**Kick-off: 1.5 kW AC servo motor with holding brake**

We sell drive spares online to machine shops whose ball-screw axes stand idle when a motor fails. We need an AC servo motor with a holding brake. It ships without an encoder, because customers move over their own. Each motor travels alone by parcel, and should arrive with a bright shaft and clean, straight connector pins.

- **Volume and cost:** 6,000 a year, at a factory cost of 280 euros or less.
- **Rating:** 1.5 kW at 3,000 rpm, 4,000 rpm at most, and 42 N m peak, from a 400 V class servo drive in air of up to 40 °C.
- **Smoothness:** cogging of no more than 5% of the rated torque, peak to peak.
- **Shaft loads:** 980 N radial at the tip and 490 N axial, both for short duty. With 600 N radial at the tip, the bearings should last 20,000 h at 3,000 rpm.
- **Brake:** released by 24 V DC. Without power it holds 8 N m, with no more than 0.5° of play at the shaft. It parks the axis and doesn't stop it.
- **Machine side:** 130 mm square flange, 110 h7 pilot 3 mm high, four 9 mm holes on a 145 mm circle, and a plain 24 h6 shaft that stands out 55 mm.
- **Encoder side:** an open seat 86 mm across flats with a 76 mm bore and four M4 threads on a 90 mm circle, turned 5° off the diagonals.
- **Existing cables:** a four-pin MS3102 size 18 receptacle for power, and a two-pin CM10 size receptacle for the brake.
- **Room:** 180 mm behind the flange face and 130 mm above the shaft's axis.
- **Mass:** 11.5 kg at most without the encoder, since one person fits it.
- **Environment:** coolant and oil; IP67 once the encoder is on.

Processes and suppliers are open.

The designer's answer:

**What the axis asks**

1. **Loads.** 1,500 W at 314 rad/s is 4.8 N m, but the 42 N m peak sizes the torque path. I set the bearing centres 15.5 and 107 mm behind the flange face. A load of 980 N at the tip then puts 980 × 162 / 91.5 = 1,735 N on the front bearing and 755 N on the rear one.

**Getting 42 N m into a 130 mm square**

2. **Winding.** A distributed winding has long end turns that cross each other and take more of the 180 mm. I choose twelve single-tooth coils and ten poles: each coil ends 9.7 mm beyond the stack. The core is 120 mm across and 60 mm long. At the rotor's 39.9 mm radius, 42 N m is 1,053 N, or 70 kPa over its surface.

3. **One-piece stator.** Separate teeth would hold more copper, but they add twelve joints that must stay round about an air gap of 0.62 mm. One-piece sheets avoid the joints and their handling, which suits the 280 euros. The price is a 2.6 mm lane between coils for a 2 mm winding needle. Each tooth gets 75 turns of 0.71 mm wire, for an estimated 1.4 N m per ampere.

4. **Rotor.** Twelve teeth and ten poles cog 60 times a turn, so once every 6°. Two rows of magnets, 3° apart, oppose each other's cogging. One straight row is estimated at 0.8 N m, or 17% of rated torque, which fails. The magnets are NdFeB N38UH, because they run nearly as hot as the winding. A stainless sleeve surrounds them.

5. **Holding the stator.** The frame is shrunk on with 0.1 mm of interference. Heat eases that fit, so two 4 mm dowels key the stack: 42 N m / 0.06 m = 700 N, or 350 N each.

**Carrying the load at the tip**

6. **Front bearing.** With 600 N at the tip this bearing carries 1,062 N. A 6205 of about 14 kN would last 12,700 h, which is too short. A 6206 of 19.5 kN lasts 34,000 h. A 6306 is 72 mm across and would cut into the seal cover's screws. The 6206 is the fixed bearing: a keeper holds its outer ring, and a shoulder and circlip hold its inner ring.

7. **Rear bearing.** A 6204 slides in its seat under a wave washer, so heat can't load the pair. An O-ring in the seat stops the outer ring from creeping.

8. **Shaft.** It is C45. At the 24 mm step, 980 N × 50 mm gives 36 MPa of bending, and 42 N m gives 15 MPa of shear. Even tripled for the sharp corner, their combined 45 MPa is under C45's fatigue limit of about 250 MPa.

**A brake that comes off without opening the motor**

9. **Place.** With the brake ahead of the rear bearing, every brake repair would free the rotor. I put it behind, in a cover of its own. Two tie bolts under that cover keep the motor shut when it comes off.

10. **Torque.** Eight springs of 60 N press a phenolic disc between two steel plates. At the least friction, 2 × 0.28 × 480 N × 0.0383 m = 10.3 N m.

11. **Play.** The disc's serration has 0.08 mm at 16.75 mm radius, which is 0.274°. The spacers have 0.1 mm at 50 mm in the armature's reamed holes, which is 0.115°. Together that is 0.39°.

**Housings that are light, tight and affordable**

12. **Metal.** The aluminium housings weigh an estimated 2.1 kg. In cast iron they would weigh 5.6 kg and bring the motor to 13.5 kg, over the limit.

13. **Process.** Milling such hollow shapes from billet doesn't suit 280 euros, and 6,000 a year can carry dies. The frame has one section throughout, so it is extruded. The rear bracket, brake cover, seal cover and terminal box are pressure die cast. The front bracket has ears 18 mm thick, too heavy for pressure casting, so it is gravity die cast.

14. **Joints.** Spigots centre the brackets with 0.01 mm of play, and O-rings seal them. The screws only clamp.

15. **Leads.** Leads soldered straight to the winding would tie the terminal box to the motor. Keyed plugs inside let the box and the brake receptacle lift off. The leads have slack, and the earth lead has the most, so it comes taut last.

16. **The parcel.** Push-on caps cover both receptacles, and rust-inhibiting film covers the shaft end. A printed sheet is to lie on top of the motor, because a vertical axis falls once its brake comes off, and can run away if the encoder is set wrongly.

**How the pieces are made**

- Frame: 6063 extrusion, sawn, bored, tapped, reamed and painted.
- Front bracket: A356, cast, turned and drilled. Other castings: A380, machined at joints and seats.
- Stator and rotor sheets: M400-50A, stamped in progressive dies.
- Insulators, slot wedges, connection ring and brake bobbin: PBT-GF30, injection moulded.
- Slot liners and gaskets: die cut.
- Phase and star bars: copper, blanked and rolled.
- Shaft: turned, milled, hardened under the seal and ground.
- Brake magnet body: turned and milled. Armature and plate: blanked and ground flat. Hub: sintered. Disc: hot pressed, faced and broached.
- Rotor end rings, bearing keeper and dust shield: blanked. Magnet sleeve: rolled and welded. Brake spacers and encoder hub: turned. Brake springs: coiled.
- Bought: bearings, lip seal, O-rings, magnets, receptacles, inner plugs, keys, pins, clips and screws.

**Order of assembly**

1. Stack the stator, add liners and insulators, wind, push in the wedges, solder the bars and varnish.
2. Press the dowels into the frame and shrink it over the stator.
3. Build the rotor on its key, with the second half of the sheets face down.
4. Clamp the front bearing in its bracket, press the shaft through, and fit circlip and seal cover.
5. Join the front end to the frame, then add the rear bracket and tie bolts.
6. Shrink the brake hub onto the shaft.
7. Assemble the brake in its cover. Power its coil and slide it on while the shaft turns slowly, so that the hub's coned nose finds the disc.
8. Fit encoder hub and dust shield, plug in the leads, close the box, test, cap and wrap. Pack the motor with its printed sheet.

For brake service, first isolate the drive and prop or pin a vertical axis, which falls once its brake comes off. Then take off the encoder, unplug the brake cable and remove four long screws. The cover, disc and plates pass over the encoder hub.

**Check against the brief**

- 1.5 kW at 3,000 rpm in 40 °C air: to be tested for heat.
- 4,000 rpm: about 345 V between lines, estimated; to be tested.
- 42 N m peak: shaft and dowels carry it, at 15 and 28 MPa of shear against over 100 MPa at yield; the torque itself is to be tested. The peak current is estimated to cost the magnets 0.2% of their flux at 140 °C.
- Cogging: about 0.1 N m, or 2%, estimated; to be tested.
- 980 N radial and 490 N axial, short duty: met. The front bearing's 1,735 N is under its static rating of about 11 kN, and the shaft holds. Held continuously, 980 N would cut front bearing life to about 7,900 h.
- 20,000 h at 600 N: met for fatigue, 34,000 h, and the rear bearing lasts longer even with 150 N of preload; the grease's life when hot is to be tested.
- Brake holding: met, 10.3 N m against 8 N m. Release: the warm coil pulls an estimated 750 N against 480 N; to be tested.
- Brake play: 0.39° as drawn, against 0.5°. The tolerances of serration and spacers must be set to fit the 0.11° left.
- Flange, shaft, encoder seat and receptacles: met in size, except that the shaft's first 5 mm from the flange face are 30 mm thick, for the seal. The buyer must confirm that couplings clear this, or seal and shaft must be slimmer there. An encoder moved over from another motor, or taken off for brake service, must have its phase angle set again, with a vertical axis propped or pinned and the shaft uncoupled from the screw: 18° out at the shaft is 90° electrical, and beyond that the axis can run away.
- Room: met by the bare motor, 159 mm behind the flange face and 114.3 mm above the axis with the cap on. That leaves 21 mm for the encoder and, uncapped, 17 mm for the power cable's plug; the buyer must give both sizes.
- Mass: met, 10.0 kg against 11.5 kg.
- IP67: to be tested with an encoder fitted. As shipped the rear is open, and the dust shield doesn't seal it. The NBR seals suit oil; the coolant is to be tried on them.
- Parcel: to be tested. Sheet, carton and padding aren't in the model yet, and must be designed first.
- 280 euros: not costed; quotes must settle it before release. Castings, extrusion, the one-piece stator and standard bearings serve it.

To the buyer: the printed sheet in each parcel reads as follows.

- Before you take off the motor, its encoder or its brake, isolate the drive and prop or pin a vertical axis. It falls once the brake comes off.
- Whenever an encoder has been fitted, set its phase angle as the drive's manual says. Do this with the motor bolted down, its shaft uncoupled from the screw and the axis still propped or pinned. A wrong angle can make the axis run away.
- With the shaft still uncoupled, check that it turns slowly both ways as commanded. Then isolate the drive again and couple the shaft.
- Take the prop or pin away last, with the shaft coupled and the brake on.

design.py (build123d, millimetres) builds the pieces and their assembly, and ends with product, the parts list, where each made piece names the folder of its shop programs. Its other words: bodies: what moves as one, the first standing still; joins: how the copies of a body hold; joints: a tree, each at 0 in the pose drawn; after: joints that move first; stops: copies that meet at the end of a range; springs: their two ends; cables: drawn only; order: each copy with the way it comes from, and how far; show: about six seconds of the product at work; stands: false if it is held, hung or bolted down; mounted: what a wall, door or bench holds; yearly: how many are made in a year; spec: the ratings, loads, sizes and flows of such a product; drives: what moves each axis; tools: tool points with their payload; tolerances: datums, sizes and fits that matter, by piece. Part 1 of 2:

FILE: design.py
"""AC servo motor, 1.5 kW at 3,000 rpm, 130 mm flange, with a 24 V holding brake and an open encoder seat.

Pieces that lie round the shaft have Z along it, from the flange to the rear, and Y upward.
Sizes named *_at are stations along the shaft, measured from the flange face.
"""
import functools
import math

from build123d import *


# Housing outline
square = 130
half = square / 2
flat = 41.5  # from the middle of a side to its corner coves
cove_r = 13
edge_r = 1
draft = 1
core_draft = 2
shut_draft = 3  # walls of the recesses that are open to the side, where the halves of a die shut on each other
stock = 0.6  # left on cast faces that are machined
pad_stock = 1
flange_stock = 1.3  # the front bracket is poured into its die: its corners are too thick for a pressure casting
cast_r = 1.5  # inside corners of the castings
lead_in = 0.5
edge_break = 0.3  # cut edges that a hand meets

# Stations
frame_at = 18
rear_bracket_at = 97
brake_cover_at = 124.5
back_at = 152
seat_at = 159
frame_len = rear_bracket_at - frame_at
rear_bracket_len = brake_cover_at - rear_bracket_at
brake_cover_len = back_at - brake_cover_at

# Screws: clearance holes, pitches, washers and places
clear = {2.5: 2.9, 3: 3.4, 4: 4.5, 5: 5.5}
frame_clear = 5.8  # ISO 273 coarse for M5, since the frame's ports are extruded and stray from its bore
pitch = {2.5: 0.45, 3: 0.5, 4: 0.7, 5: 0.8}
spring_washer = {3: (5.6, 1), 4: (7, 1.2), 5: (8.8, 1.6)}  # DIN 7980: outside, thickness
sealing_washer = (9, 1)  # outside, thickness; under the screws that pass into the brake's room
ear_out, ear_side = 59, 35
corner_screws = [(-ear_side, ear_out), (-ear_out, -ear_side), (ear_side, -ear_out), (ear_out, ear_side)]
tie_bolts = [(-ear_out, ear_side), (ear_out, -ear_side)]
spare_ears = [(ear_side, ear_out), (-ear_side, -ear_out)]
ear_core_d = 5
wedge_tip, wedge_short, wedge_long, wedge_out = 11, 26.5, 30.5, 62.4
root_core, root_core_d = (36, 52), 4.5

# Spigots with O-rings of 1.5 mm cord
front_spigot_d = 119
rear_spigot_d = 120
# The frame's registers open as it is shrunk onto the stator, and the brackets' spigots are turned to suit them as they are then
front_register_d, rear_register_d = front_spigot_d + 0.02, rear_spigot_d + 0.06
spigot_play, spigot_position = 0.01, 0.03  # the spigots alone centre the rotor in the stator, and set the shaft square to the flange
spigot_len = 4.5
spigot_bore = 113
o_cord = 1.5
o_groove_w, o_groove_depth, o_land = 2, 1.2, 1

# Flange of the 130 mm servo class: four M8 on a 145 mm circle, with a 110 h7 pilot
flange_t = 12
flange_corner_d = 165
mount_pcd, mount_d = 145, 9
pilot_d, pilot_h, pilot_play = 110, 3, 0.02
pilot_limits = (-0.035, 0)  # ISO 286 h7
notch_w, notch_depth = 12.5, 8.5  # wide at the flange face
front_wall_at = 3
front_boss_d, screw_boss_d = 73, 9
rib_t = 3

# Seal cover
cover_d, cover_play, cover_t, cover_face_d, cover_pilot_len = 90, 0.15, 8, 89, 3
cover_seat_at = cover_t - pilot_h
cover_screw_r = 37
cover_tap_depth = 7.5
cover_notch_w, cover_notch_depth = 9, 5.3
pocket_in_r, pocket_out_r, pocket_rib, pocket_depth = 28.5, 41, 5.5, 4.5
pocket_angle = 34  # from the middle of one rib to the next
seal_d, seal_w, seal_back_d = 45, 7, 38
seal_fit, lip_squeeze = 0.25, 0.3
cover_o_d = 58

# Bearings: a fixed 6206 in front, the largest that fits inside the seal cover's screws, and a sprung 6204 behind.
# The 980 N limit at the shaft's tip is for short duty: the 6206 lasts 20,000 h at 3,000 rpm with 720 N there
front_bearing = (30, 62, 16)
rear_bearing = (20, 47, 14)
front_bearing_at, rear_bearing_at = 7.5, 100
front_seat_play, rear_seat_play = 0.01, 0.02  # H6 for the clamped ring, G6 for the one that slides
creep_ring_at, creep_ring_d = 109, 46.5  # an O-ring keeps the sliding ring from turning in its seat
keeper_at = front_bearing_at + front_bearing[2]
keeper_d, keeper_bore, keeper_t = 80, 55, 3
keeper_screw_r, keeper_tap_depth = 36, 8.5
keeper_nip = 0.2  # the outer ring stands proud of its boss, so that the keeper clamps it
boss_face_at = keeper_at - keeper_nip
rear_boss_d = 56
wave_d, wave_bore, wave_h = 46.5, 40, 1.5
rear_wall_at = rear_bearing_at + rear_bearing[2] + wave_h
rear_wall_t, rear_rib_h = 3, 5
rear_wall_hole = 22

# Frame
top_grooves, top_groove_w, top_groove_depth = (15, 21.5, 28), 3.4, 2.8
band_w, band_depth = 19, 0.8
side_groove_y, side_groove_w, side_groove_depth = 26, 8, 4.5
frame_tap_depth = 16
stator_pin, stator_pins_at, pin_fit = (4, 8), (45, 75), 0.02  # two dowels under the rating plate key the stator, hot or cold

# Stator: a one-piece core, wound by a needle 2 mm thick. 75 turns of 0.71 wire a tooth fill 63% of the room beside the needle's lane.
# Warm, they give 1.4 N m per ampere, and 345 V between lines at 4,000 rpm
sheet_t, sheets = 0.5, 120
stack_len = sheet_t * sheets
stack_at = 32
teeth = 12
stator_d, shrink_fit, stator_bore = rear_spigot_d, 0.1, 81
tooth_w, neck_r, slot_r, slot_mouth, needle_lane = 11, 42.5, 53.2, 2.8, 2.6
yoke_notch_d = 3
stator_keyway_w, stator_keyway_r = stator_pin[0] + 0.1, half - stator_pin[1] - 0.2
coil_in_r, coil_out_r, coil_end_h = 43.3, 52.7, 5.2

# Insulation: an unbroken liner and a wedge in each slot leave 3.5 mm of creepage or more between wire and core
liner_t, liner_play, liner_overhang, liner_bend_r = 0.25, 0.02, 3.5, 0.3
wedge_w, wedge_t, wedge_len, wedge_stem_t, wedge_h = 8.8, 0.85, 76, 1.5, 11.6
insulator_in_r, insulator_out_r, insulator_play, insulator_draft = 40.7, 56.3, 0.05, 0.5
saddle_h, saddle_wall, cheek_h = 4.5, 1.5, 10
insulator_pins, insulator_pin_h = {2: 2, 6: 2.5, 10: 2}, 3  # tooth: diameter; the thick one lets it on in one way only
peg_teeth, peg_r, peg_d, peg_h, peg_play = (1, 6, 11), 54.5, 1.5, 2.4, 0.3
lead_notch = 1.4

# Connection ring: the bars lie deep between its ribs, with 4 mm of creepage or more, and each joint stands in the open on a forked tab
ring_at = stack_at + stack_len + cheek_h
ring_in_r, ring_out_r, ring_floor, ring_h, ring_wall = 40.8, insulator_out_r, 1.4, 6, 1
bar_t, bar_h, bar_groove_w = 0.6, 2.5, 1
bar_r = {"U": 42.4, "V": 45.6, "W": 48.8, "Star": 52}
tab_h, prong_w, fork_depth, coil_fork_w, feed_fork_w = 8, 1.4, 1.8, 0.8, 1.6
coil_lead_d, tap_angle = 0.76, 10  # a pair's two ends rise to either side of its middle slot
coil_pairs = ["U", "V", "W", "U", "V", "W"]  # two neighbouring teeth each, wound against each other
feed_angles = {"U": 158, "V": 45, "W": 172}
ring_gap = (90, 121.5)  # no bar crosses this sector, where the socket lies

# Keyed plugs between the windings and the receptacles: length, width and height of the socket, and the plug's grip above it
phase_socket, phase_grip, phase_pitch, phase_socket_y = (17, 8, 11), 10, 5, 39
brake_socket, brake_grip, brake_pitch, brake_socket_x, brake_socket_y = (7.4, 5.7, 6.5), 6, 2.5, 26, 40.5
socket_wall, socket_floor, socket_play, latch = 0.8, 2, 0.1, 0.4
phase_socket_at = ring_at + ring_floor + phase_socket[1] / 2

# Rotor: 10 poles in two rows, half a cogging period apart, which leaves 0.1 N m of cogging
poles, magnet_rows, skew = 10, 2, 3
magnet_w, magnet_seat_r, magnet_r = 20, 35.5, 39.5
magnet_len, row_sheets = stack_len / magnet_rows, sheets // magnet_rows
core_r, magnet_play = 37.8, 0.2
sleeve_t, glue_gap = 0.3, 0.08
end_ring_d, end_ring_t, press_fit = 78.8, 2.5, 0.04
core_seat_d, core_play = 34, 0.04
core_key, core_key_depth = (56, 10, 8), 5  # DIN 6885 A
row_turns = [skew / 2, -skew / 2]  # the sheets of the second row go on the key face down

# Shaft: 24 h6 end
shaft_d, shaft_play, shaft_out, shaft_step_at = 24, 0.01, 55, -5
journal_fit = 0.01
shaft_limits, journal_limits = (-0.013, 0), (0.002, 0.011)  # ISO 286 h6 and k5
collar_d = 38
collar_end = stack_at - end_ring_t
core_seat_end = stack_at + stack_len + end_ring_t + 1.5
rear_shoulder_d = 26
hub_seat_d, hub_fit = 17, 0.02  # the brake's hub is shrunk on
tail_d, tail_play, tail_at, tail_end = 12, 0.03, 143, 149
tail_tap_depth = 11
hub_pin, hub_pin_at, hub_pin_r = (3, 10), 146.5, 4.8  # clocks the encoder's hub to the magnets
tail_slot_w, tail_slot_at, tail_slot_r = hub_pin[0] + 0.05, 144.5, hub_pin_r - 0.2
front_clip = (28.6, 1.5, 36.5)  # DIN 471 30: groove, thickness, outside
hub_clip = (16.2, 1, 21.5)  # DIN 471 17
hub_key, hub_key_depth = (10, 5, 5), 3  # DIN 6885 A

# Brake: eight springs of 60 N on two linings hold 10.3 N m at the least friction of 0.28; the warm coil pulls about 750 N.
# Serration and spacers leave 0.4 degrees of play at the shaft
brake_seat_at = 148.5
yoke_d, yoke_bore, yoke_t, yoke_play = 112, 38, 16, 0.08
yoke_at = brake_seat_at - yoke_t
groove_in_r, groove_out_r, groove_depth = 32, 44, 11.5
potting_t, potting_top = 0.8, 0.2
bobbin_top, bobbin_wall, bobbin_root, bobbin_play = 0.7, 0.9, 1.2, 0.1
bobbin_fillet = bobbin_root / 2
brake_gap = 0.2
armature_t, armature_bore = 3.8, 40
armature_at = yoke_at - brake_gap - armature_t
disc_d, disc_t, lining_bore, lining_h, lining_stock = 91, 4, 60, 0.4, 0.2
disc_at = armature_at - disc_t
plate_t, plate_bore = 2.8, 56
plate_at = disc_at - plate_t
spacer_d, spacer_r, spacer_start, spacer_play = 8, 50, 90, 0.1
spacer_len = yoke_at - disc_at
springs, spring_r, spring_d, spring_wire, spring_coils, spring_free = 8, 25.5, 8, 1.2, 5, 15.7
spring_pocket_d, spring_pocket_depth = 8.5, 11
spring_len = spring_pocket_depth + brake_gap
hub_at, hub_len = 120, 12
hub_end = hub_at + hub_len
splines, spline_root_r, spline_tip_r, spline_root_w, spline_tip_w, spline_play = 18, 15.5, 18, 3.8, 1.8, 0.04
spline_gap = 0.2  # at tips and roots
hub_nose, disc_lead_in = 3.5, 0.8  # together they find a disc that lies 2 mm off centre
brake_lead_hole, brake_lead_depth, brake_end_d, socket_pocket = 4, 8, 0.9, (9.5, 7.5)
brake_screw_r, brake_screw_angles = 51, (15, 165, 270)

# Brake cover and encoder seat
recess_w, recess_depth = 11, 9
ear_boss_r = 5
cover_inset = 0.5  # flush with the drafted end of the rear bracket
seat_af, seat_flat, seat_bore, seat_floor_at, seat_hole = 86, 28, 76, 153.5, 40
seat_pcd, seat_angle, seat_tap_depth, seat_blend = 90, 40, 6, 1.5
shield_d, shield_bore, shield_t, shield_screw_r = 71, 32, 0.8, 30
encoder_hub_d, encoder_hub_end, encoder_hub_cbore, encoder_hub_cbore_depth, encoder_hub_pcd = 30, 158.5, 14, 6.6, 22
encoder_hub_angle, coupling_slot_w, coupling_slot_depth = 70, 3, 2  # the slot lies between the four holes

# Terminal box and power receptacle (MS3102, shell size 18); its 1-1/8-18 thread is drawn plain
power_at, power_x = 102, -13.5
box_pad_h = 69.5  # above the axis
box_w = 56
box_screw_dx, box_screw_dy = 9, 24.5
gasket_sheet, gasket_t = 1, 0.8  # as cut, and as squeezed
box_gasket_w, gasket_lug_d, gasket_play = 43, 8, 0.2  # it lies in a channel with two notches, so that the box's ends stand on bare metal
tower_w, tower_h, tower_drop, tower_bore, tower_floor = 37.5, 21.5, 3.2, 31, 2
lug_t, lug_size, box_plate_t, ledge_w, ledge_h = 2.5, 8.5, 5.5, 41, 9
box_room_len, box_room_w, box_room_h = 20.5, 32, 6.5
well_w, well_floor, pad_pocket, box_core_d = 37, 63, (10, 3.5), 2.3
window_x, window_w, window_len, window_depth = -17, 26, 12.5, 16
sump_x, sump_w, sump_depth = -26.5, 9, 3.5  # keeps the wall under the well even
box_tap_depth, earth_tap_depth, power_tap_depth = 5.3, 7.5, 6.5
earth_x, earth_at, earth_seat_h, earth_seat_w, lug_sheet = 0.3, 107, 62.6, 8, 0.8
earth_barrel_at, earth_barrel_h = 7.5, 5.5
power_flange, power_flange_t, power_holes, power_shell_d, power_shell_h = 35, 3, 27, 28.6, 18
power_hole_d, power_tail_d, power_tail_h, power_insert_d, power_pin_d, power_pin_r = 3.2, 25, 6, 22, 2.4, 5.6
power_cap = (30.4, 34.5, 15, 1.5)  # body, rim, height, top
power_h = box_pad_h + tower_h + gasket_t

# Brake receptacle (CM10 size)
plug_at, plug_x = 139, 28
plug_pad, plug_pad_h, plug_hole = 26, 70.5, 14
plug_gasket_sheet, plug_gasket_t = 2.5, 2  # as cut, and as squeezed
plug_flange, plug_flange_t, plug_holes, plug_shell_d, plug_shell_h = 23.5, 1.6, 18, 14.4, 7
plug_tail_d, plug_tail_h, plug_insert_d, plug_pin_d, plug_pin_r = 13, 6, 11, 1.6, 2
plug_well_d, plug_hole_depth, plug_tap_depth = 19, 30, 5.2
plug_cap = (16, 20, 8, 1.5)
cap_fit = 0.3  # both caps stretch over their shells
plug_h = plug_pad_h + plug_gasket_t

# Label and packing
label_side, label_t, label_at, label_y = 14, 0.1, 61.5, -5.5
rating_plate = (56, 36)
wrap_t, wrap_from, wrap_tip = 0.1, -8, 11
band_at, rubber_band_w, rubber_band_t = -32, 5, 1.6

up = (Align.CENTER, Align.CENTER, Align.MIN)
down = (Align.CENTER, Align.CENTER, Align.MAX)


def polar(r, angle):
    return r * math.cos(math.radians(angle)), r * math.sin(math.radians(angle))


def lean(height, angle=draft):
    return height * math.tan(math.radians(angle))


cover_screws = [polar(cover_screw_r, 45 + 90 * k) for k in range(4)]
keeper_screws = [polar(keeper_screw_r, 90 * k) for k in range(4)]
mount_holes = [polar(mount_pcd / 2, 45 + 90 * k) for k in range(4)]
seat_holes = [polar(seat_pcd / 2, seat_angle + 90 * k) for k in range(4)]
brake_screws = [polar(brake_screw_r, a) for a in brake_screw_angles]
spacers = [polar(spacer_r, spacer_start + 120 * k) for k in range(3)]
spring_places = [polar(spring_r, 360 / springs * k) for k in range(springs)]
shield_screws = [(side * shield_screw_r, 0) for side in (-1, 1)]
encoder_hub_holes = [polar(encoder_hub_pcd / 2, encoder_hub_angle + 90 * k) for k in range(4)]
box_middle = (rear_bracket_at + brake_cover_at) / 2
box_screws = [(box_middle + i * box_screw_dx, power_x + j * box_screw_dy) for i in (-1, 1) for j in (-1, 1)]
power_screws = [(i * power_holes / 2, j * power_holes / 2) for i in (-1, 1) for j in (-1, 1)]
plug_screws = [(i * plug_holes / 2, j * plug_holes / 2) for i in (-1, 1) for j in (-1, 1)]
tooth_angle = 360 / teeth
slot_angles = [(k + 0.5) * tooth_angle for k in range(teeth)]


def section(points):
    """Half of a round shape, from its (radius, z) corners; a third number rounds that corner."""
    with BuildSketch(Plane.XZ) as sketch:
        with BuildLine():
            Polyline(*[point[:2] for point in points], close=True)
        make_face()
        for r, z, radius in (point for point in points if len(point) == 3):
            fillet(sketch.vertices().sort_by_distance((r, z, 0))[0], radius)
    return sketch.sketch


def body_outline(z=0, inset=0):
    """The square of the housings, with a cove in each corner for the mounting bolts."""
    with BuildSketch(Plane.XY.offset(z)) as sketch:
        Rectangle(square - 2 * inset, square - 2 * inset)
        with GridLocations(square, square, 2, 2):
            RectangleRounded(2 * (half - flat + inset), 2 * (half - flat + inset), cove_r + inset, mode=Mode.SUBTRACT)
        fillet([v for v in sketch.vertices() if max(abs(v.X), abs(v.Y)) > half - inset - 0.01], edge_r)
    return sketch.sketch


def in_ear(ear, side, out):
    """A place in the same corner as that ear's bolt, so far to the side and so far out."""
    x, y = (side, out) if abs(ear[1]) > abs(ear[0]) else (out, side)
    return math.copysign(x, ear[0]), math.copysign(y, ear[1])


def ear_wedges(ears, z, end=wedge_long):
    """Cored pockets beside the ears' bolts, between the spigot and the skin."""
    with BuildSketch(Plane.XY.offset(z)) as sketch:
        for ear in ears:
            corners = [in_ear(ear, wedge_tip, wedge_out), in_ear(ear, end, wedge_out - (end - wedge_tip) / 2), in_ear(ear, end, wedge_out)]
            Polygon(*corners[::-1 if ear in corner_screws else 1], align=None)
        fillet(sketch.vertices(), cast_r)
    return sketch.sketch


def ear_roots(ears, z):
    """Cored holes where the ears meet the coves."""
    return circles([in_ear(ear, *root_core) for ear in ears], root_core_d, z)


def circles(places, d, z):
    with BuildSketch(Plane.XY.offset(z)) as sketch:
        with Locations(*places):
            Circle(d / 2)
    return sketch.sketch


def tapped(d, depth):
    """A blind tapped hole that goes down from z = 0: the thread, and the tap drill's hole and point below it."""
    core, floor = (d - pitch[d]) / 2, -depth - 1.5 * pitch[d]
    with BuildPart() as hole:
        revolve(section([(0, 0), (d / 2, 0), (d / 2, -depth), (core, -depth), (core, floor), (0, floor - lean(core, 31))]), Axis.Z)
    return hole.part


def outer_edges(part, z):
    """Those round the largest face at z."""
    return max(part.faces().filter_by(Plane.XY).filter_by_position(Axis.Z, z - 0.01, z + 0.01), key=lambda face: face.area).outer_wire().edges()


def broken_mouth(d):
    """The chamfer at the mouth of a hole that goes down from z = 0."""
    with BuildPart() as mouth:
        Cone(0, d / 2 + edge_break, d / 2 + edge_break, align=down)
    return mouth.part


def spigot(d, z, way):
    """(radius, z) along a spigot with its O-ring groove, from the joint face at z to its tip; way is the sense in which it points."""
    r, root = (d - spigot_play) / 2, d / 2 - o_groove_depth
    steps = [(r, 0), (r, o_land), (root, o_land), (root, o_land + o_groove_w), (r, o_land + o_groove_w), (r, spigot_len - lead_in), (r - lead_in, spigot_len)]
    return [(radius, z + way * along) for radius, along in steps]


def ribs(inner, outer, z, angles):
    with BuildSketch(Plane.XY.offset(z)) as sketch:
        for angle in angles:
            with Locations(polar((inner + outer) / 2, angle)):
                Rectangle(outer - inner, rib_t, rotation=angle)
    return sketch.sketch


def on_top(x, z, height):
    """A place on a housing's top, looking up."""
    return Location(Plane(origin=(x, height, z), x_dir=(0, 0, 1), z_dir=(0, 1, 0)))


# ---------------------------------------------------------------- housings

def flange_outline(z, inset=0):
    with BuildSketch(Plane.XY.offset(z)) as sketch:
        Rectangle(square - 2 * inset, square - 2 * inset)
        Circle(flange_corner_d / 2 - inset, mode=Mode.INTERSECT)
    return sketch.sketch


def notch_outlines(z):
    with BuildSketch(Plane.XY.offset(z)) as sketch:
        with PolarLocations(0, 4):
            with Locations((-ear_side, ear_out + notch_w / 2)):
                SlotCenterToCenter(notch_w, notch_w - 2 * lean(z, shut_draft), rotation=90)
    return sketch.sketch


def flange_notches():
    """Sunk seats for the four frame screws, open to the flange's sides."""
    with BuildPart() as notches:
        extrude(notch_outlines(notch_depth), -(notch_depth + flange_stock + 1), taper=-shut_draft)
    return notches.part


@functools.cache
def front_bracket_casting():
    tip, boss_end = frame_at + spigot_len + flange_stock, boss_face_at + flange_stock
    room_out, boss_r = spigot_bore / 2, front_boss_d / 2
    with BuildPart() as part:
        extrude(flange_outline(-flange_stock), flange_t + flange_stock, taper=draft)
        extrude(body_outline(-flange_stock), frame_at + 2 * flange_stock, taper=draft)
        extrude(circles([(0, 0)], pilot_d + 2 * flange_stock, -flange_stock), -pilot_h, taper=core_draft)
        extrude(circles([(0, 0)], front_spigot_d + 2 * flange_stock, frame_at + flange_stock), spigot_len, taper=core_draft)
        extrude(circles([(0, 0)], front_boss_d, tip), boss_end - tip, taper=core_draft)
        # Room for the coil ends, which follows the seal cover's recess
        step_r, step_z = cover_d / 2 + 3.5, cover_seat_at + 3.5
        revolve(section([(room_out, tip), (room_out - lean(tip - front_wall_at, core_draft), front_wall_at, cast_r),
                         (step_r + lean(step_z - front_wall_at, core_draft), front_wall_at, cast_r), (step_r, step_z, cast_r), (boss_r + lean(tip - step_z, core_draft), step_z, cast_r),
                         (boss_r, tip)]), Axis.Z, mode=Mode.SUBTRACT)
        extrude(ribs(boss_r - 1, room_out + 1, frame_at, range(0, 360, 45)), -(frame_at - front_wall_at + 1), taper=-core_draft)
        for screws, end in ((cover_screws, frame_at - 1), (keeper_screws, boss_end)):
            extrude(circles(screws, screw_boss_d, step_z - 1), end - step_z + 1, taper=draft)
        # Cored bearing bore and cover recess
        bore_r, shoulder = front_bearing[1] / 2 - flange_stock, front_bearing_at + flange_stock
        hole_r, recess_r, floor = keeper_bore / 2 - flange_stock, cover_d / 2 - flange_stock, cover_seat_at - flange_stock
        revolve(section([(0, boss_end), (bore_r, boss_end), (bore_r - lean(boss_end - shoulder, core_draft), shoulder, cast_r), (hole_r, shoulder), (hole_r - 0.2, floor),
                         (recess_r - lean(cover_t, core_draft), floor, cast_r), (recess_r, -pilot_h - flange_stock), (0, -pilot_h - flange_stock)]), Axis.Z, mode=Mode.SUBTRACT)
        add(flange_notches(), mode=Mode.SUBTRACT)
        extrude(circles(mount_holes, mount_d - 2 * flange_stock, flange_t), -(flange_t + flange_stock), taper=core_draft, mode=Mode.SUBTRACT)
    return part.part


reach = flange_corner_d / 2 + 2
pilot_r = (pilot_d - pilot_play) / 2
flange_cut = [(pilot_r - lead_in, -pilot_h), (pilot_r, lead_in - pilot_h), (pilot_r, 0), (reach, 0)]
recess_cut = [(cover_d / 2 + lead_in / 2, -pilot_h), (cover_d / 2, lead_in / 2 - pilot_h), (cover_d / 2, cover_seat_at), (keeper_bore / 2, cover_seat_at)]
front_seat_r = (front_bearing[1] + front_seat_play) / 2
front_seat_cut = [(front_seat_r + lead_in, boss_face_at), (front_seat_r, boss_face_at - lead_in), (front_seat_r, front_bearing_at), (keeper_bore / 2, front_bearing_at)]


def make_front_bracket():
    with BuildPart() as part:
        add(front_bracket_casting())
        # Flange face, pilot, cover recess and bearing seat
        revolve(section([(0, -10), (reach, -10), *flange_cut[::-1], *recess_cut, *front_seat_cut[::-1], (keeper_d / 2 + 2, boss_face_at), (keeper_d / 2 + 2, 30), (0, 30)]),
                Axis.Z, mode=Mode.SUBTRACT)
        # Joint face and spigot
        tip = frame_at + spigot_len
        revolve(section([(reach, frame_at), *spigot(front_register_d, frame_at, 1), (spigot_bore / 2 - 2, tip), (spigot_bore / 2 - 2, 30), (reach, 30)]), Axis.Z, mode=Mode.SUBTRACT)
        with Locations(*mount_holes):
            Hole(mount_d / 2)
        with Locations(*corner_screws):
            Hole(frame_clear / 2)
        with Locations(*tie_bolts):
            Hole(5 / 2)
        chamfer(outer_edges(part, 0), edge_break)
        for places, d in ((mount_holes, mount_d), (tie_bolts, 5)):
            with Locations(*[Location((x, y, 0), (180, 0, 0)) for x, y in places]):
                add(broken_mouth(d), mode=Mode.SUBTRACT)
        with Locations(*[(x, y, flange_t) for x, y in mount_holes]):
            add(broken_mouth(mount_d), mode=Mode.SUBTRACT)
        # Blind threads, so that none leads past the seal cover's O-ring
        with Locations(*[Location((x, y, cover_seat_at), (180, 0, 0)) for x, y in cover_screws]):
            add(tapped(4, cover_tap_depth), mode=Mode.SUBTRACT)
        with Locations(*[(x, y, boss_face_at) for x, y in keeper_screws]):
            add(tapped(4, keeper_tap_depth), mode=Mode.SUBTRACT)
    return part.part


def cover_hollows():
    """Eight lightening pockets and four screw seats in the seal cover's face."""
    with BuildSketch() as pocket:
        Polygon((0, 0), polar(cover_d, 0), polar(cover_d, pocket_angle), align=None)
        offset(amount=-pocket_rib / 2, kind=Kind.INTERSECTION)
        Circle(pocket_out_r, mode=Mode.INTERSECT)
        Circle(pocket_in_r, mode=Mode.SUBTRACT)
        fillet(pocket.vertices(), 2.5)
    with BuildSketch(Plane.XY.offset(cover_notch_depth)) as seats:
        with PolarLocations(cover_screw_r + cover_notch_w / 2, 4, 45):
            SlotCenterToCenter(cover_notch_w, cover_notch_w)
    with BuildPart() as one:
        extrude(pocket.sketch, pocket_depth, dir=(0, 0, 1), taper=8)
    with BuildPart() as hollows:
        with PolarLocations(0, 4):
            add(one.part)
        with PolarLocations(0, 4, -pocket_angle):
            add(one.part)
        extrude(seats.sketch, -(cover_notch_depth + 1), taper=-2 * core_draft)
    return hollows.part


@functools.cache
def seal_cover_casting():
    rim, bore, back, step = cover_d / 2 + stock, seal_d / 2 - stock, seal_back_d / 2 - stock, cover_t - cover_pilot_len + 0.5
    with BuildPart() as part:
        revolve(section([(bore, 0), (cover_face_d / 2, 0), (cover_face_d / 2 + lean(step, core_draft), step - 1), (rim - 0.1, step), (rim, cover_t + stock),
                         (back - 0.1, cover_t + stock), (back, seal_w - stock), (bore - lean(seal_w, 3), seal_w - stock, 0.6)]), Axis.Z)
        add(cover_hollows(), mode=Mode.SUBTRACT)
    return part.part


cover_r = (cover_d - cover_play) / 2
cover_rim_cut = [(cover_r - lead_in, cover_t), (cover_r, cover_t - lead_in), (cover_r, 0)]
seal_seat_cut = [(seal_d / 2 + lead_in, 0), (seal_d / 2, lead_in), (seal_d / 2, seal_w), (seal_back_d / 2, seal_w), (seal_back_d / 2, cover_t)]


def make_seal_cover():
    with BuildPart() as part:
        add(seal_cover_casting())
        revolve(section([*seal_seat_cut, *cover_rim_cut]), Axis.Z, mode=Mode.INTERSECT)
        with BuildSketch(Plane.XY.offset(cover_t)):  # O-ring groove
            Circle((cover_o_d + o_cord + o_groove_w) / 2)
            Circle((cover_o_d + o_cord - o_groove_w) / 2, mode=Mode.SUBTRACT)
        extrude(amount=-o_groove_depth, mode=Mode.SUBTRACT)
        with Locations(*cover_screws):
            Hole(clear[4] / 2)
    return part.part


def frame_profile():
    """The extruded section, before its bore is turned and its screw ports are tapped."""
    with BuildSketch() as sketch:
        add(body_outline())
        for side in (-1, 1):
            with Locations((0, side * half)):
                RectangleRounded(band_w, 2 * band_depth, 0.4, mode=Mode.SUBTRACT)
            with Locations(*[(way * x, side * half) for x in top_grooves for way in (-1, 1)]):
                RectangleRounded(top_groove_w, 2 * top_groove_depth, edge_r, mode=Mode.SUBTRACT)
            with Locations(*[(side * half, way * side_groove_y) for way in (-1, 1)]):
                RectangleRounded(2 * side_groove_depth, side_groove_w, edge_r, mode=Mode.SUBTRACT)
        Circle(front_spigot_d / 2 - stock, mode=Mode.SUBTRACT)
        with Locations(*corner_screws):
            Circle((5 - pitch[5]) / 2, mode=Mode.SUBTRACT)
        with Locations(*tie_bolts, *spare_ears):
            Circle(frame_clear / 2, mode=Mode.SUBTRACT)
    return sketch.sketch


frame_bore_cut = [(stator_d / 2 + lead_in, frame_len), (stator_d / 2, frame_len - lead_in), (stator_d / 2, stack_at - frame_at), (front_spigot_d / 2, stack_at - frame_at),
                  (front_spigot_d / 2, lead_in), (front_spigot_d / 2 + lead_in, 0)]


def make_frame():
    with BuildPart() as part:
        extrude(frame_profile(), frame_len)
        chamfer(outer_edges(part, 0) + outer_edges(part, frame_len), edge_break)
        revolve(section([(0, frame_len), *frame_bore_cut, (0, 0)]), Axis.Z, mode=Mode.SUBTRACT)  # stator seat
        extrude(circles(corner_screws, 5, 0), frame_tap_depth, mode=Mode.SUBTRACT)
        extrude(circles(corner_screws, 5, frame_len), -frame_tap_depth, mode=Mode.SUBTRACT)
        with Locations(*[Location((half, 0, at - frame_at), (0, 90, 0)) for at in stator_pins_at]):
            Hole((stator_pin[0] - pin_fit) / 2, stator_pin[1])
    return part.part


rear_floor = rear_wall_at - rear_bracket_at
rear_boss_end = rear_bearing_at - rear_bracket_at
rear_recess = rear_floor + rear_wall_t


def pad_core():
    """The well under the terminal box, a pocket and the threads' leads in the pad's heavy ends, and the window for the phase plug."""
    with BuildPart() as core:
        with BuildSketch(on_top(power_x, rear_bracket_len / 2, box_pad_h + pad_stock)):
            RectangleRounded(box_room_len, well_w, 3)
            with Locations((0, box_screw_dy - 0.5)):
                SlotOverall(*pad_pocket)
            with GridLocations(2 * box_screw_dx, 2 * box_screw_dy, 2, 2):
                Circle(box_core_d / 2)
        extrude(amount=well_floor - box_pad_h - pad_stock, taper=2 * core_draft)
        with BuildSketch(on_top(window_x, phase_socket_at - rear_bracket_at, well_floor)):
            RectangleRounded(window_len, window_w, 2)
        extrude(amount=-window_depth, taper=2 * core_draft)
        with BuildSketch(on_top(sump_x, rear_bracket_len / 2, well_floor)):
            RectangleRounded(box_room_len - 1.5, sump_w, 3)
        extrude(amount=-sump_depth, taper=2 * core_draft)
    return core.part


@functools.cache
def rear_bracket_casting():
    tip, back, room_r, boss_r = -spigot_len - stock, rear_bracket_len + stock, spigot_bore / 2 + 0.5, rear_boss_d / 2
    with BuildPart() as part:
        with BuildSketch(Plane.XY.offset(-stock)):
            add(body_outline())
            with Locations((power_x, half - edge_r)):  # pad of the terminal box
                Rectangle(box_w, box_pad_h + pad_stock - half + edge_r, align=(Align.CENTER, Align.MIN))
        extrude(amount=back + stock, taper=draft)
        extrude(circles([(0, 0)], rear_spigot_d + 2 * stock, -stock), -spigot_len, taper=core_draft)
        # Room for the connection ring, round the bearing's boss
        bore_r, boss_end, seat_floor = rear_bearing[1] / 2 - stock, rear_boss_end - stock, rear_floor - stock
        hole_r, recess_r = rear_wall_hole / 2 - stock, rear_spigot_d / 2 - stock
        revolve(section([(0, tip), (room_r + 0.2, tip), (room_r + 0.2 - lean(rear_floor - tip, 1.5), seat_floor, cast_r),
                         (boss_r + lean(rear_floor - boss_end, core_draft), seat_floor, cast_r), (boss_r, boss_end), (bore_r + 0.2, boss_end),
                         (bore_r + 0.2 - lean(seat_floor - boss_end, core_draft), seat_floor, 0.6), (hole_r - 0.2, seat_floor), (hole_r, rear_recess + stock),
                         (recess_r - lean(back - rear_recess, 3), rear_recess + stock, 0.6), (recess_r, back), (0, back)]), Axis.Z, mode=Mode.SUBTRACT)
        extrude(ribs(boss_r - 1, room_r + 1, rear_floor - rear_rib_h, slot_angles[::2]), rear_rib_h, taper=-core_draft)
        # Cores in the ears. Pockets open to the front only, and end short of the brake cover's sealing bore
        ears, depth = corner_screws + tie_bolts + spare_ears, rear_bracket_len / 2 - stock
        for z, way in ((-stock, 1), (back, -1)):
            extrude(circles(ears, ear_core_d, z), way * depth, taper=core_draft, mode=Mode.SUBTRACT)
        extrude(ear_wedges(ears[1:], -stock), rear_floor + stock, taper=core_draft, mode=Mode.SUBTRACT)
        extrude(ear_roots(ears, -stock), rear_floor + stock, taper=draft, mode=Mode.SUBTRACT)
        add(pad_core(), mode=Mode.SUBTRACT)
    return part.part


rear_seat_r = (rear_bearing[1] + rear_seat_play) / 2
rear_seat_cut = [(rear_seat_r + lead_in, rear_boss_end), (rear_seat_r, rear_boss_end + lead_in), (rear_seat_r, rear_floor), (rear_wall_hole / 2, rear_floor)]
creep_groove_r, creep_groove_z = rear_seat_r + o_groove_depth, creep_ring_at - o_groove_w / 2 - rear_bracket_at
rear_recess_cut = [(rear_spigot_d / 2 + lead_in, rear_bracket_len), (rear_spigot_d / 2, rear_bracket_len - lead_in), (rear_spigot_d / 2, rear_recess), (rear_wall_hole / 2, rear_recess)]


def make_rear_bracket():
    with BuildPart() as part:
        add(rear_bracket_casting())
        # Both joints and the bearing seat
        revolve(section([(0, -10), (reach, -10), (reach, 0), *spigot(rear_register_d, 0, -1), (rear_boss_d / 2 + 2, -spigot_len), (rear_boss_d / 2 + 2, rear_boss_end), *rear_seat_cut,
                         *rear_recess_cut[::-1], (reach, rear_bracket_len), (reach, 40), (0, 40)]), Axis.Z, mode=Mode.SUBTRACT)
        extrude(circles([(0, 0)], 2 * creep_groove_r, creep_groove_z), o_groove_w, mode=Mode.SUBTRACT)
        with Locations(*corner_screws, *tie_bolts):
            Hole(clear[5] / 2)
        with Locations(on_top(power_x, rear_bracket_len / 2, box_pad_h)):
            Box(2 * rear_bracket_len, box_w + 2, 5, align=up, mode=Mode.SUBTRACT)
        with BuildSketch(on_top(power_x, rear_bracket_len / 2, box_pad_h)):
            Rectangle(2 * rear_bracket_len, box_gasket_w)
            SlotCenterToCenter(box_gasket_w, gasket_lug_d, rotation=90)
        extrude(amount=-gasket_t, mode=Mode.SUBTRACT)
        with Locations(*[on_top(x, at - rear_bracket_at, box_pad_h) for at, x in box_screws]):
            add(tapped(3, box_tap_depth), mode=Mode.SUBTRACT)
        # The earth lug's bare seat
        with BuildSketch(on_top(earth_x, earth_at + earth_barrel_at / 2 - rear_bracket_at, earth_seat_h)):
            SlotCenterToCenter(earth_barrel_at, earth_seat_w)
        extrude(amount=box_pad_h - earth_seat_h, mode=Mode.SUBTRACT)
        with Locations(on_top(earth_x, earth_at - rear_bracket_at, earth_seat_h)):
            Hole(4 / 2, earth_tap_depth)
    return part.part


def bolt_recesses():
    """Room for the heads of the two tie bolts."""
    with BuildSketch(Plane.XY.offset(recess_depth)) as sketch:
        with PolarLocations(0, 2):
            with Locations((-ear_out - recess_w / 2, ear_side + recess_w / 2)):
                RectangleRounded(2 * recess_w, 2 * recess_w, 2.5)
    with BuildPart() as recesses:
        extrude(sketch.sketch, -(recess_depth + stock), taper=-shut_draft)
    return recesses.part


def pad_clearance():
    """The brake receptacle's pad begins a little behind the joint face."""
    start = plug_at - plug_pad / 2 - brake_cover_at
    with BuildSketch(Plane.XY.offset(start)) as sketch:
        with Locations((plug_x, half - cover_inset + 0.2)):
            Rectangle(plug_pad + 6, 12, align=(Align.CENTER, Align.MIN))
    with BuildPart() as clearance:
        extrude(sketch.sketch, -(start + stock), taper=-shut_draft)
    return clearance.part


def plug_core():
    """The well through which the brake's plug reaches its socket."""
    with BuildPart() as core:
        with BuildSketch(on_top(plug_x, plug_at - brake_cover_at, plug_pad_h + pad_stock)):
            Circle(plug_well_d / 2)
        extrude(amount=-plug_hole_depth, taper=core_draft)
    return core.part


brake_floor = brake_seat_at - brake_cover_at
seat_floor = seat_floor_at - brake_cover_at
seat_top = seat_at - brake_cover_at
yoke_pilot_len = 4
relief_in, relief_out, relief_depth = 37.5, 47.8, 2.3  # behind the seat's rim
pilot_gap, pad_gap, pilot_gap_d = (29, 39), (12.5, 47), 16  # where the brake's pilot would make the ears heavy


def seat_outline():
    with BuildSketch(Plane.XY.offset(brake_cover_len)) as sketch:
        Rectangle(seat_af, seat_af)
        chamfer(sketch.vertices(), seat_af / 2 - seat_flat)
    return sketch.sketch


@functools.cache
def brake_cover_casting():
    tip, top, room_r = -spigot_len - stock, seat_top + stock, spigot_bore / 2 + 0.5
    low_x, low_y = corner_screws[1]
    with BuildPart() as part:
        with BuildSketch(Plane.XY.offset(-stock)) as outline:
            add(body_outline(inset=cover_inset))
            with Locations((plug_x, half - 2 * edge_r)):  # pad of the brake receptacle
                Rectangle(plug_pad, plug_pad_h + pad_stock - half + 2 * edge_r, align=(Align.CENTER, Align.MIN))
            fillet(outline.vertices().sort_by_distance((plug_x - plug_pad / 2, half - cover_inset, 0))[0], edge_r)
            # The lower ear on the label side is a round boss
            Polygon((-half - 1, low_y + 5), (low_x - 3, low_y + 2), (low_x, low_y), (low_x + ear_boss_r, -flat - 1), (-half - 1, -flat - 1), align=None, mode=Mode.SUBTRACT)
            with Locations((low_x, low_y)):
                Circle(ear_boss_r)
        extrude(amount=brake_cover_len + stock, taper=draft)
        extrude(circles([(0, 0)], rear_spigot_d + 2 * stock, -stock), -spigot_len, taper=core_draft)
        extrude(seat_outline(), top - brake_cover_len, taper=core_draft)
        fillet(part.faces().filter_by(Plane.XY).sort_by(Axis.Z)[-2].inner_wires()[0].edges(), seat_blend)
        # The encoder's recess, and the room for the brake
        step, floor, pilot = brake_floor - yoke_pilot_len, brake_floor - stock, yoke_d / 2 - stock
        hole_r, recess_r = seat_hole / 2 - stock, seat_bore / 2 - stock
        revolve(section([(0, tip), (room_r + 0.4, tip), (room_r + 0.4 - lean(step - tip, 1.5), step), (pilot, step), (pilot - 0.2, floor, 0.6),
                         (relief_out, floor), (relief_out - 0.5, floor + relief_depth, 0.6), (relief_in + 0.5, floor + relief_depth, 0.6), (relief_in, floor), (hole_r, floor),
                         (hole_r - 0.3, seat_floor + stock), (recess_r - 0.3, seat_floor + stock, 0.6), (recess_r, top), (0, top)]), Axis.Z, mode=Mode.SUBTRACT)
        add(bolt_recesses(), mode=Mode.SUBTRACT)
        add(pad_clearance(), mode=Mode.SUBTRACT)
        # Cores in the ears
        extrude(circles(corner_screws, ear_core_d, brake_cover_len), 1 - brake_cover_len / 2, taper=core_draft, mode=Mode.SUBTRACT)
        extrude(circles(corner_screws, ear_core_d, -stock), brake_cover_len / 2, taper=core_draft, mode=Mode.SUBTRACT)
        depth = brake_floor - 1
        extrude(circles(spare_ears[1:], ear_core_d + 2, -stock), depth, taper=draft, mode=Mode.SUBTRACT)
        extrude(circles([in_ear(ear, ear_side + 0.5, ear_out - 1.5) for ear in tie_bolts], ear_core_d + 2, recess_depth), depth - recess_depth, taper=draft, mode=Mode.SUBTRACT)
        extrude(ear_wedges(corner_screws + spare_ears[1:], -stock), depth, taper=draft, mode=Mode.SUBTRACT)
        extrude(ear_wedges(tie_bolts, -stock, wedge_short + 1), depth, taper=draft, mode=Mode.SUBTRACT)
        extrude(ear_roots(corner_screws + spare_ears[1:], -stock), depth, taper=draft, mode=Mode.SUBTRACT)
        extrude(ear_wedges(spare_ears[:1], -stock, wedge_short), yoke_pilot_len, taper=core_draft, mode=Mode.SUBTRACT)
        extrude(circles([in_ear(ear, *pilot_gap) for ear in tie_bolts] + [pad_gap], pilot_gap_d, step), floor - step, taper=core_draft, mode=Mode.SUBTRACT)
        add(plug_core(), mode=Mode.SUBTRACT)
    return part.part


yoke_seat_cut = [(yoke_d / 2 + lead_in, brake_floor - yoke_pilot_len), (yoke_d / 2, brake_floor - yoke_pilot_len + lead_in), (yoke_d / 2, brake_floor), (seat_hole / 2, brake_floor)]
encoder_seat_cut = [(seat_bore / 2 + 1, seat_top), (seat_bore / 2, seat_top - 1), (seat_bore / 2, seat_floor), (seat_hole / 2, seat_floor)]


def make_brake_cover():
    with BuildPart() as part:
        add(brake_cover_casting())
        revolve(section([(0, -10), (reach, -10), (reach, 0), *spigot(rear_spigot_d, 0, -1), (yoke_seat_cut[0][0], -spigot_len), *yoke_seat_cut,
                         *encoder_seat_cut[::-1], (reach, seat_top), (reach, 45), (0, 45)]), Axis.Z, mode=Mode.SUBTRACT)
        with Locations(*corner_screws, *brake_screws):
            Hole(clear[5] / 2)
        with Locations(*shield_screws):
            Hole(3 / 2)
        with Locations(*[(x, y, seat_top) for x, y in seat_holes]):
            add(tapped(4, seat_tap_depth), mode=Mode.SUBTRACT)
            add(broken_mouth(4), mode=Mode.SUBTRACT)
        chamfer(outer_edges(part, seat_top), edge_break)
        with Locations(on_top(plug_x, plug_at - brake_cover_at, plug_pad_h)):
            Box(2 * plug_pad, plug_pad + 2, 5, align=up, mode=Mode.SUBTRACT)
            with Locations(*plug_screws):
                add(tapped(2.5, plug_tap_depth), mode=Mode.SUBTRACT)
    return part.part


box_x = box_middle - power_at
box_nose = rear_bracket_at - power_at - 0.5  # ahead of this the box hangs over the frame


def box_room():
    """The terminal box's room over the rear bracket's window."""
    with BuildPart() as room:
        with BuildSketch(Plane.XY.offset(-stock)):
            with Locations((box_x, 0)):
                RectangleRounded(box_room_len, box_room_w, 3)
        extrude(amount=box_room_h + stock, taper=3)
    return room.part


lug_w = box_w / 2 - box_screw_dy + 3.2


def lug_seats(left=0):
    """The corner seats of the box's screws, with so much left on them. They are milled bare, so that the screws earth the box."""
    with BuildSketch(Plane.XY.offset(lug_t + left)) as sketch:
        with Locations((box_x, 0)):
            with GridLocations(rear_bracket_len, box_w, 2, 2):
                RectangleRounded(2 * (lug_size - left), 2 * (lug_w - left), 2.5)
    return sketch.sketch


@functools.cache
def terminal_box_casting():
    """Z is up, through the middle of the receptacle."""
    with BuildPart() as part:
        with BuildSketch(Plane.XY.offset(-stock)) as tower:
            RectangleRounded(tower_w, tower_w, 2.5)
        extrude(amount=tower_h + 2 * stock, taper=draft)
        extrude(tower.sketch, -(tower_drop - stock), taper=core_draft)
        with Locations((box_nose + stock / 2, 0, -stock)):
            Box(tower_w, 2 * tower_w, tower_drop, align=(Align.MIN, Align.CENTER, Align.MAX), mode=Mode.SUBTRACT)
        with BuildSketch(Plane.XY.offset(-stock)):
            with Locations((box_x, 0)):
                RectangleRounded(rear_bracket_len, box_w, 1.5)
        extrude(amount=box_plate_t + stock, taper=core_draft)
        with BuildSketch(Plane.XY.offset(box_plate_t)):
            with Locations((box_x, 0)):
                RectangleRounded(rear_bracket_len - 1, ledge_w, 1.5)
        extrude(amount=ledge_h - box_plate_t, taper=2 * core_draft)
        extrude(lug_seats(stock), box_plate_t - lug_t - stock, taper=-core_draft, mode=Mode.SUBTRACT)
        extrude(circles([(0, 0)], tower_bore, tower_h + stock), -(tower_h + stock - tower_floor), taper=core_draft, mode=Mode.SUBTRACT)
        add(box_room(), mode=Mode.SUBTRACT)
    return part.part


def make_terminal_box():
    with BuildPart() as part:
        add(terminal_box_casting())
        with Locations((0, 0, tower_h)):
            Box(2 * tower_w, 2 * tower_w, 5, align=up, mode=Mode.SUBTRACT)
            with Locations(*power_screws):
                add(tapped(3, power_tap_depth), mode=Mode.SUBTRACT)
        with Locations((box_nose, 0, 0)):
            Box(2 * tower_w, 2 * box_w, 5, align=(Align.MIN, Align.CENTER, Align.MAX), mode=Mode.SUBTRACT)
        extrude(lug_seats(), box_plate_t - lug_t, mode=Mode.SUBTRACT)
        with Locations(*[(at - power_at, x - power_x) for at, x in box_screws]):
            Hole(clear[3] / 2)
    return part.part


# ---------------------------------------------------------------- gaskets and sheet pieces

def make_box_gasket():
    with BuildPart() as part:
        with BuildSketch():
            RectangleRounded(rear_bracket_len, box_gasket_w, 1.5)
            SlotCenterToCenter(box_gasket_w, gasket_lug_d - gasket_play, rotation=90)
            RectangleRounded(box_room_len, well_w, 3, mode=Mode.SUBTRACT)
        extrude(amount=gasket_sheet)
    return part.part


power_gasket_w, power_gasket_bore = 36.5, 28


def make_power_gasket():
    with BuildPart() as part:
        with BuildSketch():
            RectangleRounded(power_gasket_w, power_gasket_w, 2.5)
            Circle(power_gasket_bore / 2, mode=Mode.SUBTRACT)
            with Locations(*power_screws):
                Circle(power_hole_d / 2, mode=Mode.SUBTRACT)
        extrude(amount=gasket_sheet)
    return part.part


def make_brake_gasket():
    with BuildPart() as part:
        with BuildSketch():
            RectangleRounded(plug_pad, plug_pad, 1.5)
            Circle(plug_hole / 2, mode=Mode.SUBTRACT)
            with Locations(*plug_screws):
                Circle(clear[2.5] / 2, mode=Mode.SUBTRACT)
        extrude(amount=plug_gasket_sheet)
    return part.part


def make_bearing_keeper():
    with BuildPart() as part:
        with BuildSketch():
            Circle(keeper_d / 2)
            Circle(keeper_bore / 2, mode=Mode.SUBTRACT)
        extrude(amount=keeper_t)
        with Locations(*keeper_screws):
            Hole(clear[4] / 2)
    return part.part


def make_dust_shield():
    """Keeps the lining's dust out of the encoder."""
    with BuildPart() as part:
        with BuildSketch():
            Circle(shield_d / 2)
            Circle(shield_bore / 2, mode=Mode.SUBTRACT)
            with Locations(*shield_screws):
                Circle(clear[3] / 2, mode=Mode.SUBTRACT)
        extrude(amount=shield_t)
    return part.part


# ---------------------------------------------------------------- stator

def slot_wall(inset=0):
    """The corners of one slot, which lies about +X, from one lip of its mouth round to the other."""
    cos, sin = polar(1, tooth_angle / 2)
    lip, flank, yoke = neck_r + inset, tooth_w / 2 + inset, slot_r - inset
    side = [(lip, slot_mouth / 2 - min(inset, 0)), (lip, (lip * sin - flank) / cos), (yoke * cos + flank * sin, yoke * sin - flank * cos)]
    return [(x, -y) for x, y in side] + [(yoke / cos, 0)] + side[::-1]


def slot_corners(inset=0):
    """The slot with its mouth."""
    wall, inside = slot_wall(inset), stator_bore / 2 - 2
    return [(inside, wall[0][1]), *wall, (inside, wall[-1][1])]


insulator_pin_places = [(polar(peg_r, tooth * tooth_angle), d) for tooth, d in insulator_pins.items()]
stacking_grooves = [polar(stator_d / 2, tooth * tooth_angle) for tooth in range(1, teeth)]
pegs = [polar(peg_r, tooth * tooth_angle) for tooth in peg_teeth]


def make_stator_lamination():  # without the dimples that lock the sheets
    with BuildPart() as part:
        with BuildSketch():
            Circle((stator_d + shrink_fit) / 2)
            Circle(stator_bore / 2, mode=Mode.SUBTRACT)
            with PolarLocations(0, teeth, slot_angles[0]):
                Polygon(*slot_corners(), align=None, mode=Mode.SUBTRACT)
            with Locations(*stacking_grooves):
                Circle(yoke_notch_d / 2, mode=Mode.SUBTRACT)
            with Locations((stator_keyway_r, 0)):
                Rectangle(stator_pin[1], stator_keyway_w, align=(Align.MIN, Align.CENTER), mode=Mode.SUBTRACT)
            for place, d in insulator_pin_places:
                with Locations(place):
                    Circle((d + peg_play) / 2, mode=Mode.SUBTRACT)
        extrude(amount=sheet_t)
    return part.part


liner_len = stack_len + 2 * liner_overhang


def make_slot_liner():
    """One folded sheet that lines the whole slot, and stands out of the stack at both ends."""
    outside, inside = slot_wall(liner_play), slot_wall(liner_play + liner_t)
    with BuildPart() as part:
        with BuildSketch() as sketch:
            Polygon(*outside, *inside[::-1], align=None)
            for wall, radius in ((inside, liner_bend_r), (outside, liner_bend_r + liner_t)):
                fillet([sketch.vertices().sort_by_distance(corner)[0] for corner in wall[1:-1]], radius)
        extrude(amount=liner_len)
    return part.part


def make_slot_wedge():
    """Its foot shuts the slot's mouth over the liner's lips, and its stem parts the two coils. Z is outward, Y along the slot."""
    with BuildPart() as part:
        with BuildSketch() as foot:
            Rectangle(wedge_w, wedge_len)
            chamfer(foot.vertices(), 2.5)
        extrude(amount=wedge_t)
        with BuildSketch(Plane.XY.offset(wedge_t)):
            SlotOverall(wedge_len - 1, wedge_stem_t, rotation=90)
        extrude(amount=wedge_h - wedge_t, taper=draft)
    return part.part


def coil_taps():
    """(angle, bar) for both ends of each pair of coils. Every other pair is wound the other way round."""
    return [(middle + side * tap_angle, bar) for middle, phase in zip(slot_angles[::2], coil_pairs) for side, bar in ((-1, phase), (1, "Star"))]

def insulated_tooth():
    """The saddle that carries one coil's end, and the cheek on the tooth's tip. X runs outward along the tooth."""
    flank = tooth_w / 2 - insulator_play
    with BuildPart() as part:
        with BuildSketch():
            with Locations((insulator_in_r - 1, 0)):
                Rectangle(coil_in_r - insulator_in_r + 1, 3 * tooth_w, align=(Align.MIN, Align.CENTER))
            Circle(insulator_in_r, mode=Mode.SUBTRACT)
            with PolarLocations(0, teeth, slot_angles[0]):
                Polygon(*slot_corners(-insulator_play), align=None, mode=Mode.SUBTRACT)
            Polygon((0, 0), polar(stator_d, -slot_angles[0]), polar(stator_d, slot_angles[0]), align=None, mode=Mode.INTERSECT)
        extrude(amount=cheek_h, taper=draft)
        with BuildSketch(Plane.YZ.offset(coil_in_r - 0.5)) as saddle:
            Trapezoid(2 * flank, saddle_h, 90 - draft, align=(Align.CENTER, Align.MIN))
            fillet(saddle.vertices().group_by(Axis.Y)[-1], 1)
        extrude(amount=slot_r - coil_in_r + 1)
        with BuildSketch():
            with Locations(((coil_in_r + slot_r) / 2, 0)):
                RectangleRounded(slot_r - coil_in_r - 1, 2 * (flank - saddle_wall), 1)
        extrude(amount=saddle_h - saddle_wall, taper=draft, mode=Mode.SUBTRACT)
    return part.part


def make_tooth_insulator():
    """Covers one end of all twelve teeth, and fits between the liners. z = 0 is the end of the stack."""
    with BuildPart() as part:
        extrude(circles([(0, 0)], 2 * insulator_out_r, 0), cheek_h, taper=draft)
        with BuildSketch():
            RegularPolygon(slot_r + insulator_play, teeth, major_radius=False, rotation=slot_angles[0])
        extrude(amount=cheek_h, taper=-insulator_draft, mode=Mode.SUBTRACT)
        with PolarLocations(0, teeth):
            add(insulated_tooth())
        with BuildSketch(Plane.XY.offset(cheek_h)):  # ways for the coils' ends
            for angle, _ in coil_taps():
                with Locations(polar(neck_r, angle)):
                    Rectangle(6, lead_notch, rotation=angle)
        extrude(amount=-lead_notch, mode=Mode.SUBTRACT)
        extrude(circles(pegs, peg_d, cheek_h), peg_h)
        for place, d in insulator_pin_places:
            extrude(circles([place], d, 0), -insulator_pin_h, taper=core_draft)
    return part.part


def make_coil():
    """The turns of one tooth as one body, up to the needle's lane."""
    flank, length = tooth_w / 2 + liner_play + liner_t, stack_len + 2 * saddle_h
    cos, sin = polar(1, tooth_angle / 2)
    with BuildPart() as part:
        for r in (coil_in_r, coil_out_r):
            with BuildSketch(Plane.YZ.offset(r)):
                RectangleRounded((2 * r * sin - needle_lane) / cos, length + 2 * coil_end_h, coil_end_h + 1)
        loft(ruled=True)
        with BuildSketch(Plane.YZ.offset(coil_in_r)):
            RectangleRounded(2 * flank, length, 1)
        extrude(amount=coil_out_r - coil_in_r, mode=Mode.SUBTRACT)
    return part.part


def bar_forks(name):
    """(angle, width) of a bar's forks, in their order from the ring's gap on."""
    forks = [(angle, coil_fork_w) for angle, bar in coil_taps() if bar == name] + [(angle, feed_fork_w) for bar, angle in feed_angles.items() if bar == name]
    return sorted((angle + 360 * (angle < ring_gap[1]), width) for angle, width in forks)


def bar_ends(name):
    """A bar ends flush with its first and last tabs."""
    forks = bar_forks(name)
    return [angle + way * math.degrees((width / 2 + prong_w) / bar_r[name]) for (angle, width), way in ((forks[0], -1), (forks[-1], 1))]


def radial(angle):
    """The half plane through the axis at that angle."""
    return Plane.XZ.rotated((0, 0, angle))


cradle_wall = 1.4


def make_connection_ring():
    top_r, taper = bar_r["Star"] + bar_groove_w / 2 + ring_wall, lean(ring_h - ring_floor, insulator_draft)
    length, _, height = phase_socket
    with BuildPart() as part:
        extrude(circles([(0, 0)], 2 * ring_out_r, 0), ring_floor)
        Hole(ring_in_r)
        with BuildSketch(radial(ring_gap[1])):
            with Locations(((ring_in_r + top_r) / 2, ring_floor)):
                Trapezoid(top_r - ring_in_r, ring_h - ring_floor, 90 - insulator_draft, align=(Align.CENTER, Align.MIN))
            with Locations(*[(r, ring_floor) for r in bar_r.values()]):
                Polygon((-bar_groove_w / 2, 0), (bar_groove_w / 2, 0), (bar_groove_w / 2 + taper, ring_h - ring_floor), (-bar_groove_w / 2 - taper, ring_h - ring_floor),
                        align=None, mode=Mode.SUBTRACT)
        revolve(axis=Axis.Z, revolution_arc=360 + ring_gap[0] - ring_gap[1])
        # A stop in each groove sets its bar's tabs over the coils' ends
        with BuildSketch(Plane.XY.offset(ring_floor)):
            for name, r in bar_r.items():
                angle = bar_ends(name)[1] + 1
                with Locations(polar(r, angle)):
                    Rectangle(2 * bar_groove_w, ring_wall, rotation=angle)
        extrude(amount=bar_h)
        # Cradle of the phase socket, open toward the window and round its three tails
        with BuildSketch():
            with Locations((power_x, phase_socket_y - cradle_wall)):
                Rectangle(length + socket_play + 2 * cradle_wall, height + cradle_wall, align=(Align.CENTER, Align.MIN))
        extrude(amount=ring_h - 2, taper=insulator_draft)
        with BuildSketch(Plane.XY.offset(ring_floor)):
            with Locations((power_x, phase_socket_y)):
                Rectangle(length + socket_play, 2 * height, align=(Align.CENTER, Align.MIN))
                Rectangle(length - 4, 2 * height)
        extrude(amount=ring_h, taper=-insulator_draft, mode=Mode.SUBTRACT)
        with Locations(*pegs):
            Hole((peg_d + peg_play) / 2)
    return part.part


def bus_bar(name):
    """A strip on edge, with a forked tab for each wire that is soldered to it."""
    r, (start, end) = bar_r[name], bar_ends(name)

    def strip(middle, sweep, bottom, top):
        with BuildSketch(radial(middle - sweep / 2)) as sketch:
            with Locations((r, bottom)):
                Rectangle(bar_t, top - bottom, align=(Align.CENTER, Align.MIN))
        return sketch.sketch

    with BuildPart() as part:
        revolve(strip((start + end) / 2, end - start, 0, bar_h), Axis.Z, end - start)
        for angle, width in bar_forks(name):
            tab, fork = math.degrees((width + 2 * prong_w) / r), math.degrees(width / r)
            revolve(strip(angle, tab, bar_h, tab_h), Axis.Z, tab)
            revolve(strip(angle, fork, tab_h - fork_depth, tab_h), Axis.Z, fork, mode=Mode.SUBTRACT)
    return part.part


def make_u_bar():
    return bus_bar("U")


def make_v_bar():
    return bus_bar("V")


def make_w_bar():
    return bus_bar("W")


def make_star_bar():
    return bus_bar("Star")


# ---------------------------------------------------------------- rotor

def shaft_outline():
    """(radius, z) from the front tip to the rear one, without the circlips' grooves."""
    end_r, track_r, front_r, rear_r = (shaft_d - shaft_play) / 2, (front_bearing[0] - 0.04) / 2, (front_bearing[0] + journal_fit) / 2, (rear_bearing[0] + journal_fit) / 2
    core_seat_r, hub_r, tail_r, rear_end = core_seat_d / 2, (hub_seat_d + hub_fit) / 2, (tail_d - tail_play) / 2, rear_bearing_at + rear_bearing[2] + 1
    c = lead_in
    return [(end_r - 1, -shaft_out), (end_r, 1 - shaft_out), (end_r, shaft_step_at), (track_r - c, shaft_step_at), (track_r, shaft_step_at + 1.5), (track_r, front_bearing_at - 1),
            (front_r, front_bearing_at - 0.5), (front_r, keeper_at), (collar_d / 2, keeper_at), (collar_d / 2, collar_end), (core_seat_r, collar_end), (core_seat_r, core_seat_end - 1),
            (core_seat_r - c, core_seat_end), (rear_shoulder_d / 2, core_seat_end), (rear_shoulder_d / 2, rear_bearing_at), (rear_r, rear_bearing_at), (rear_r, rear_end),
            (rear_r - 0.1, rear_end + 1), (rear_r - 0.1, hub_at), (hub_r, hub_at), (hub_r, hub_end + 2), (hub_r - 0.1, hub_end + 3), (hub_r - 0.1, tail_at - c), (hub_r - c, tail_at),
            (tail_r, tail_at), (tail_r, tail_end - c), (tail_r - c, tail_end)]


clip_grooves = [(front_clip[0], front_bearing_at - front_clip[1] - 0.1, front_bearing_at), (hub_clip[0], hub_end, hub_end + hub_clip[1] + 0.1)]
keyways = [(stack_at + stack_len / 2, core_seat_d / 2 - core_key_depth, core_key), (hub_at + hub_len / 2, hub_seat_d / 2 - hub_key_depth, hub_key)]
centre_hole_d, tail_centre_d = 4, 6.4  # 60 degree centres


def centre_depth(d):
    return d / 2 / math.tan(math.radians(30))


def make_shaft():
    with BuildPart() as part:
        revolve(section([(0, centre_depth(centre_hole_d) - shaft_out), (centre_hole_d / 2, -shaft_out), *shaft_outline(), (0, tail_end)]), Axis.Z)
        for d, start, end in clip_grooves:
            revolve(section([(d / 2, start), (d / 2 + 3, start), (d / 2 + 3, end), (d / 2, end)]), Axis.Z, mode=Mode.SUBTRACT)
        # Keyways for the rotor core and the brake hub, and the slot for the encoder hub's pin, all in line
        for at, floor, (length, width, height) in keyways:
            with BuildSketch(on_top(0, at, floor)):
                SlotOverall(length, width)
            extrude(amount=height, mode=Mode.SUBTRACT)
        with BuildSketch(on_top(0, tail_end, tail_slot_r)):
            RectangleRounded(2 * (tail_end - tail_slot_at), tail_slot_w, 1.25)
        extrude(amount=hub_pin[0], mode=Mode.SUBTRACT)
        with Locations((0, 0, tail_end)):
            add(tapped(5, tail_tap_depth), mode=Mode.SUBTRACT)
            Cone(0, tail_centre_d / 2, centre_depth(tail_centre_d), align=down, mode=Mode.SUBTRACT)
    return part.part


core_keyway_w, core_keyway_r = core_key[1] + 0.05, core_seat_d / 2 - core_key_depth + core_key[2] + 0.3
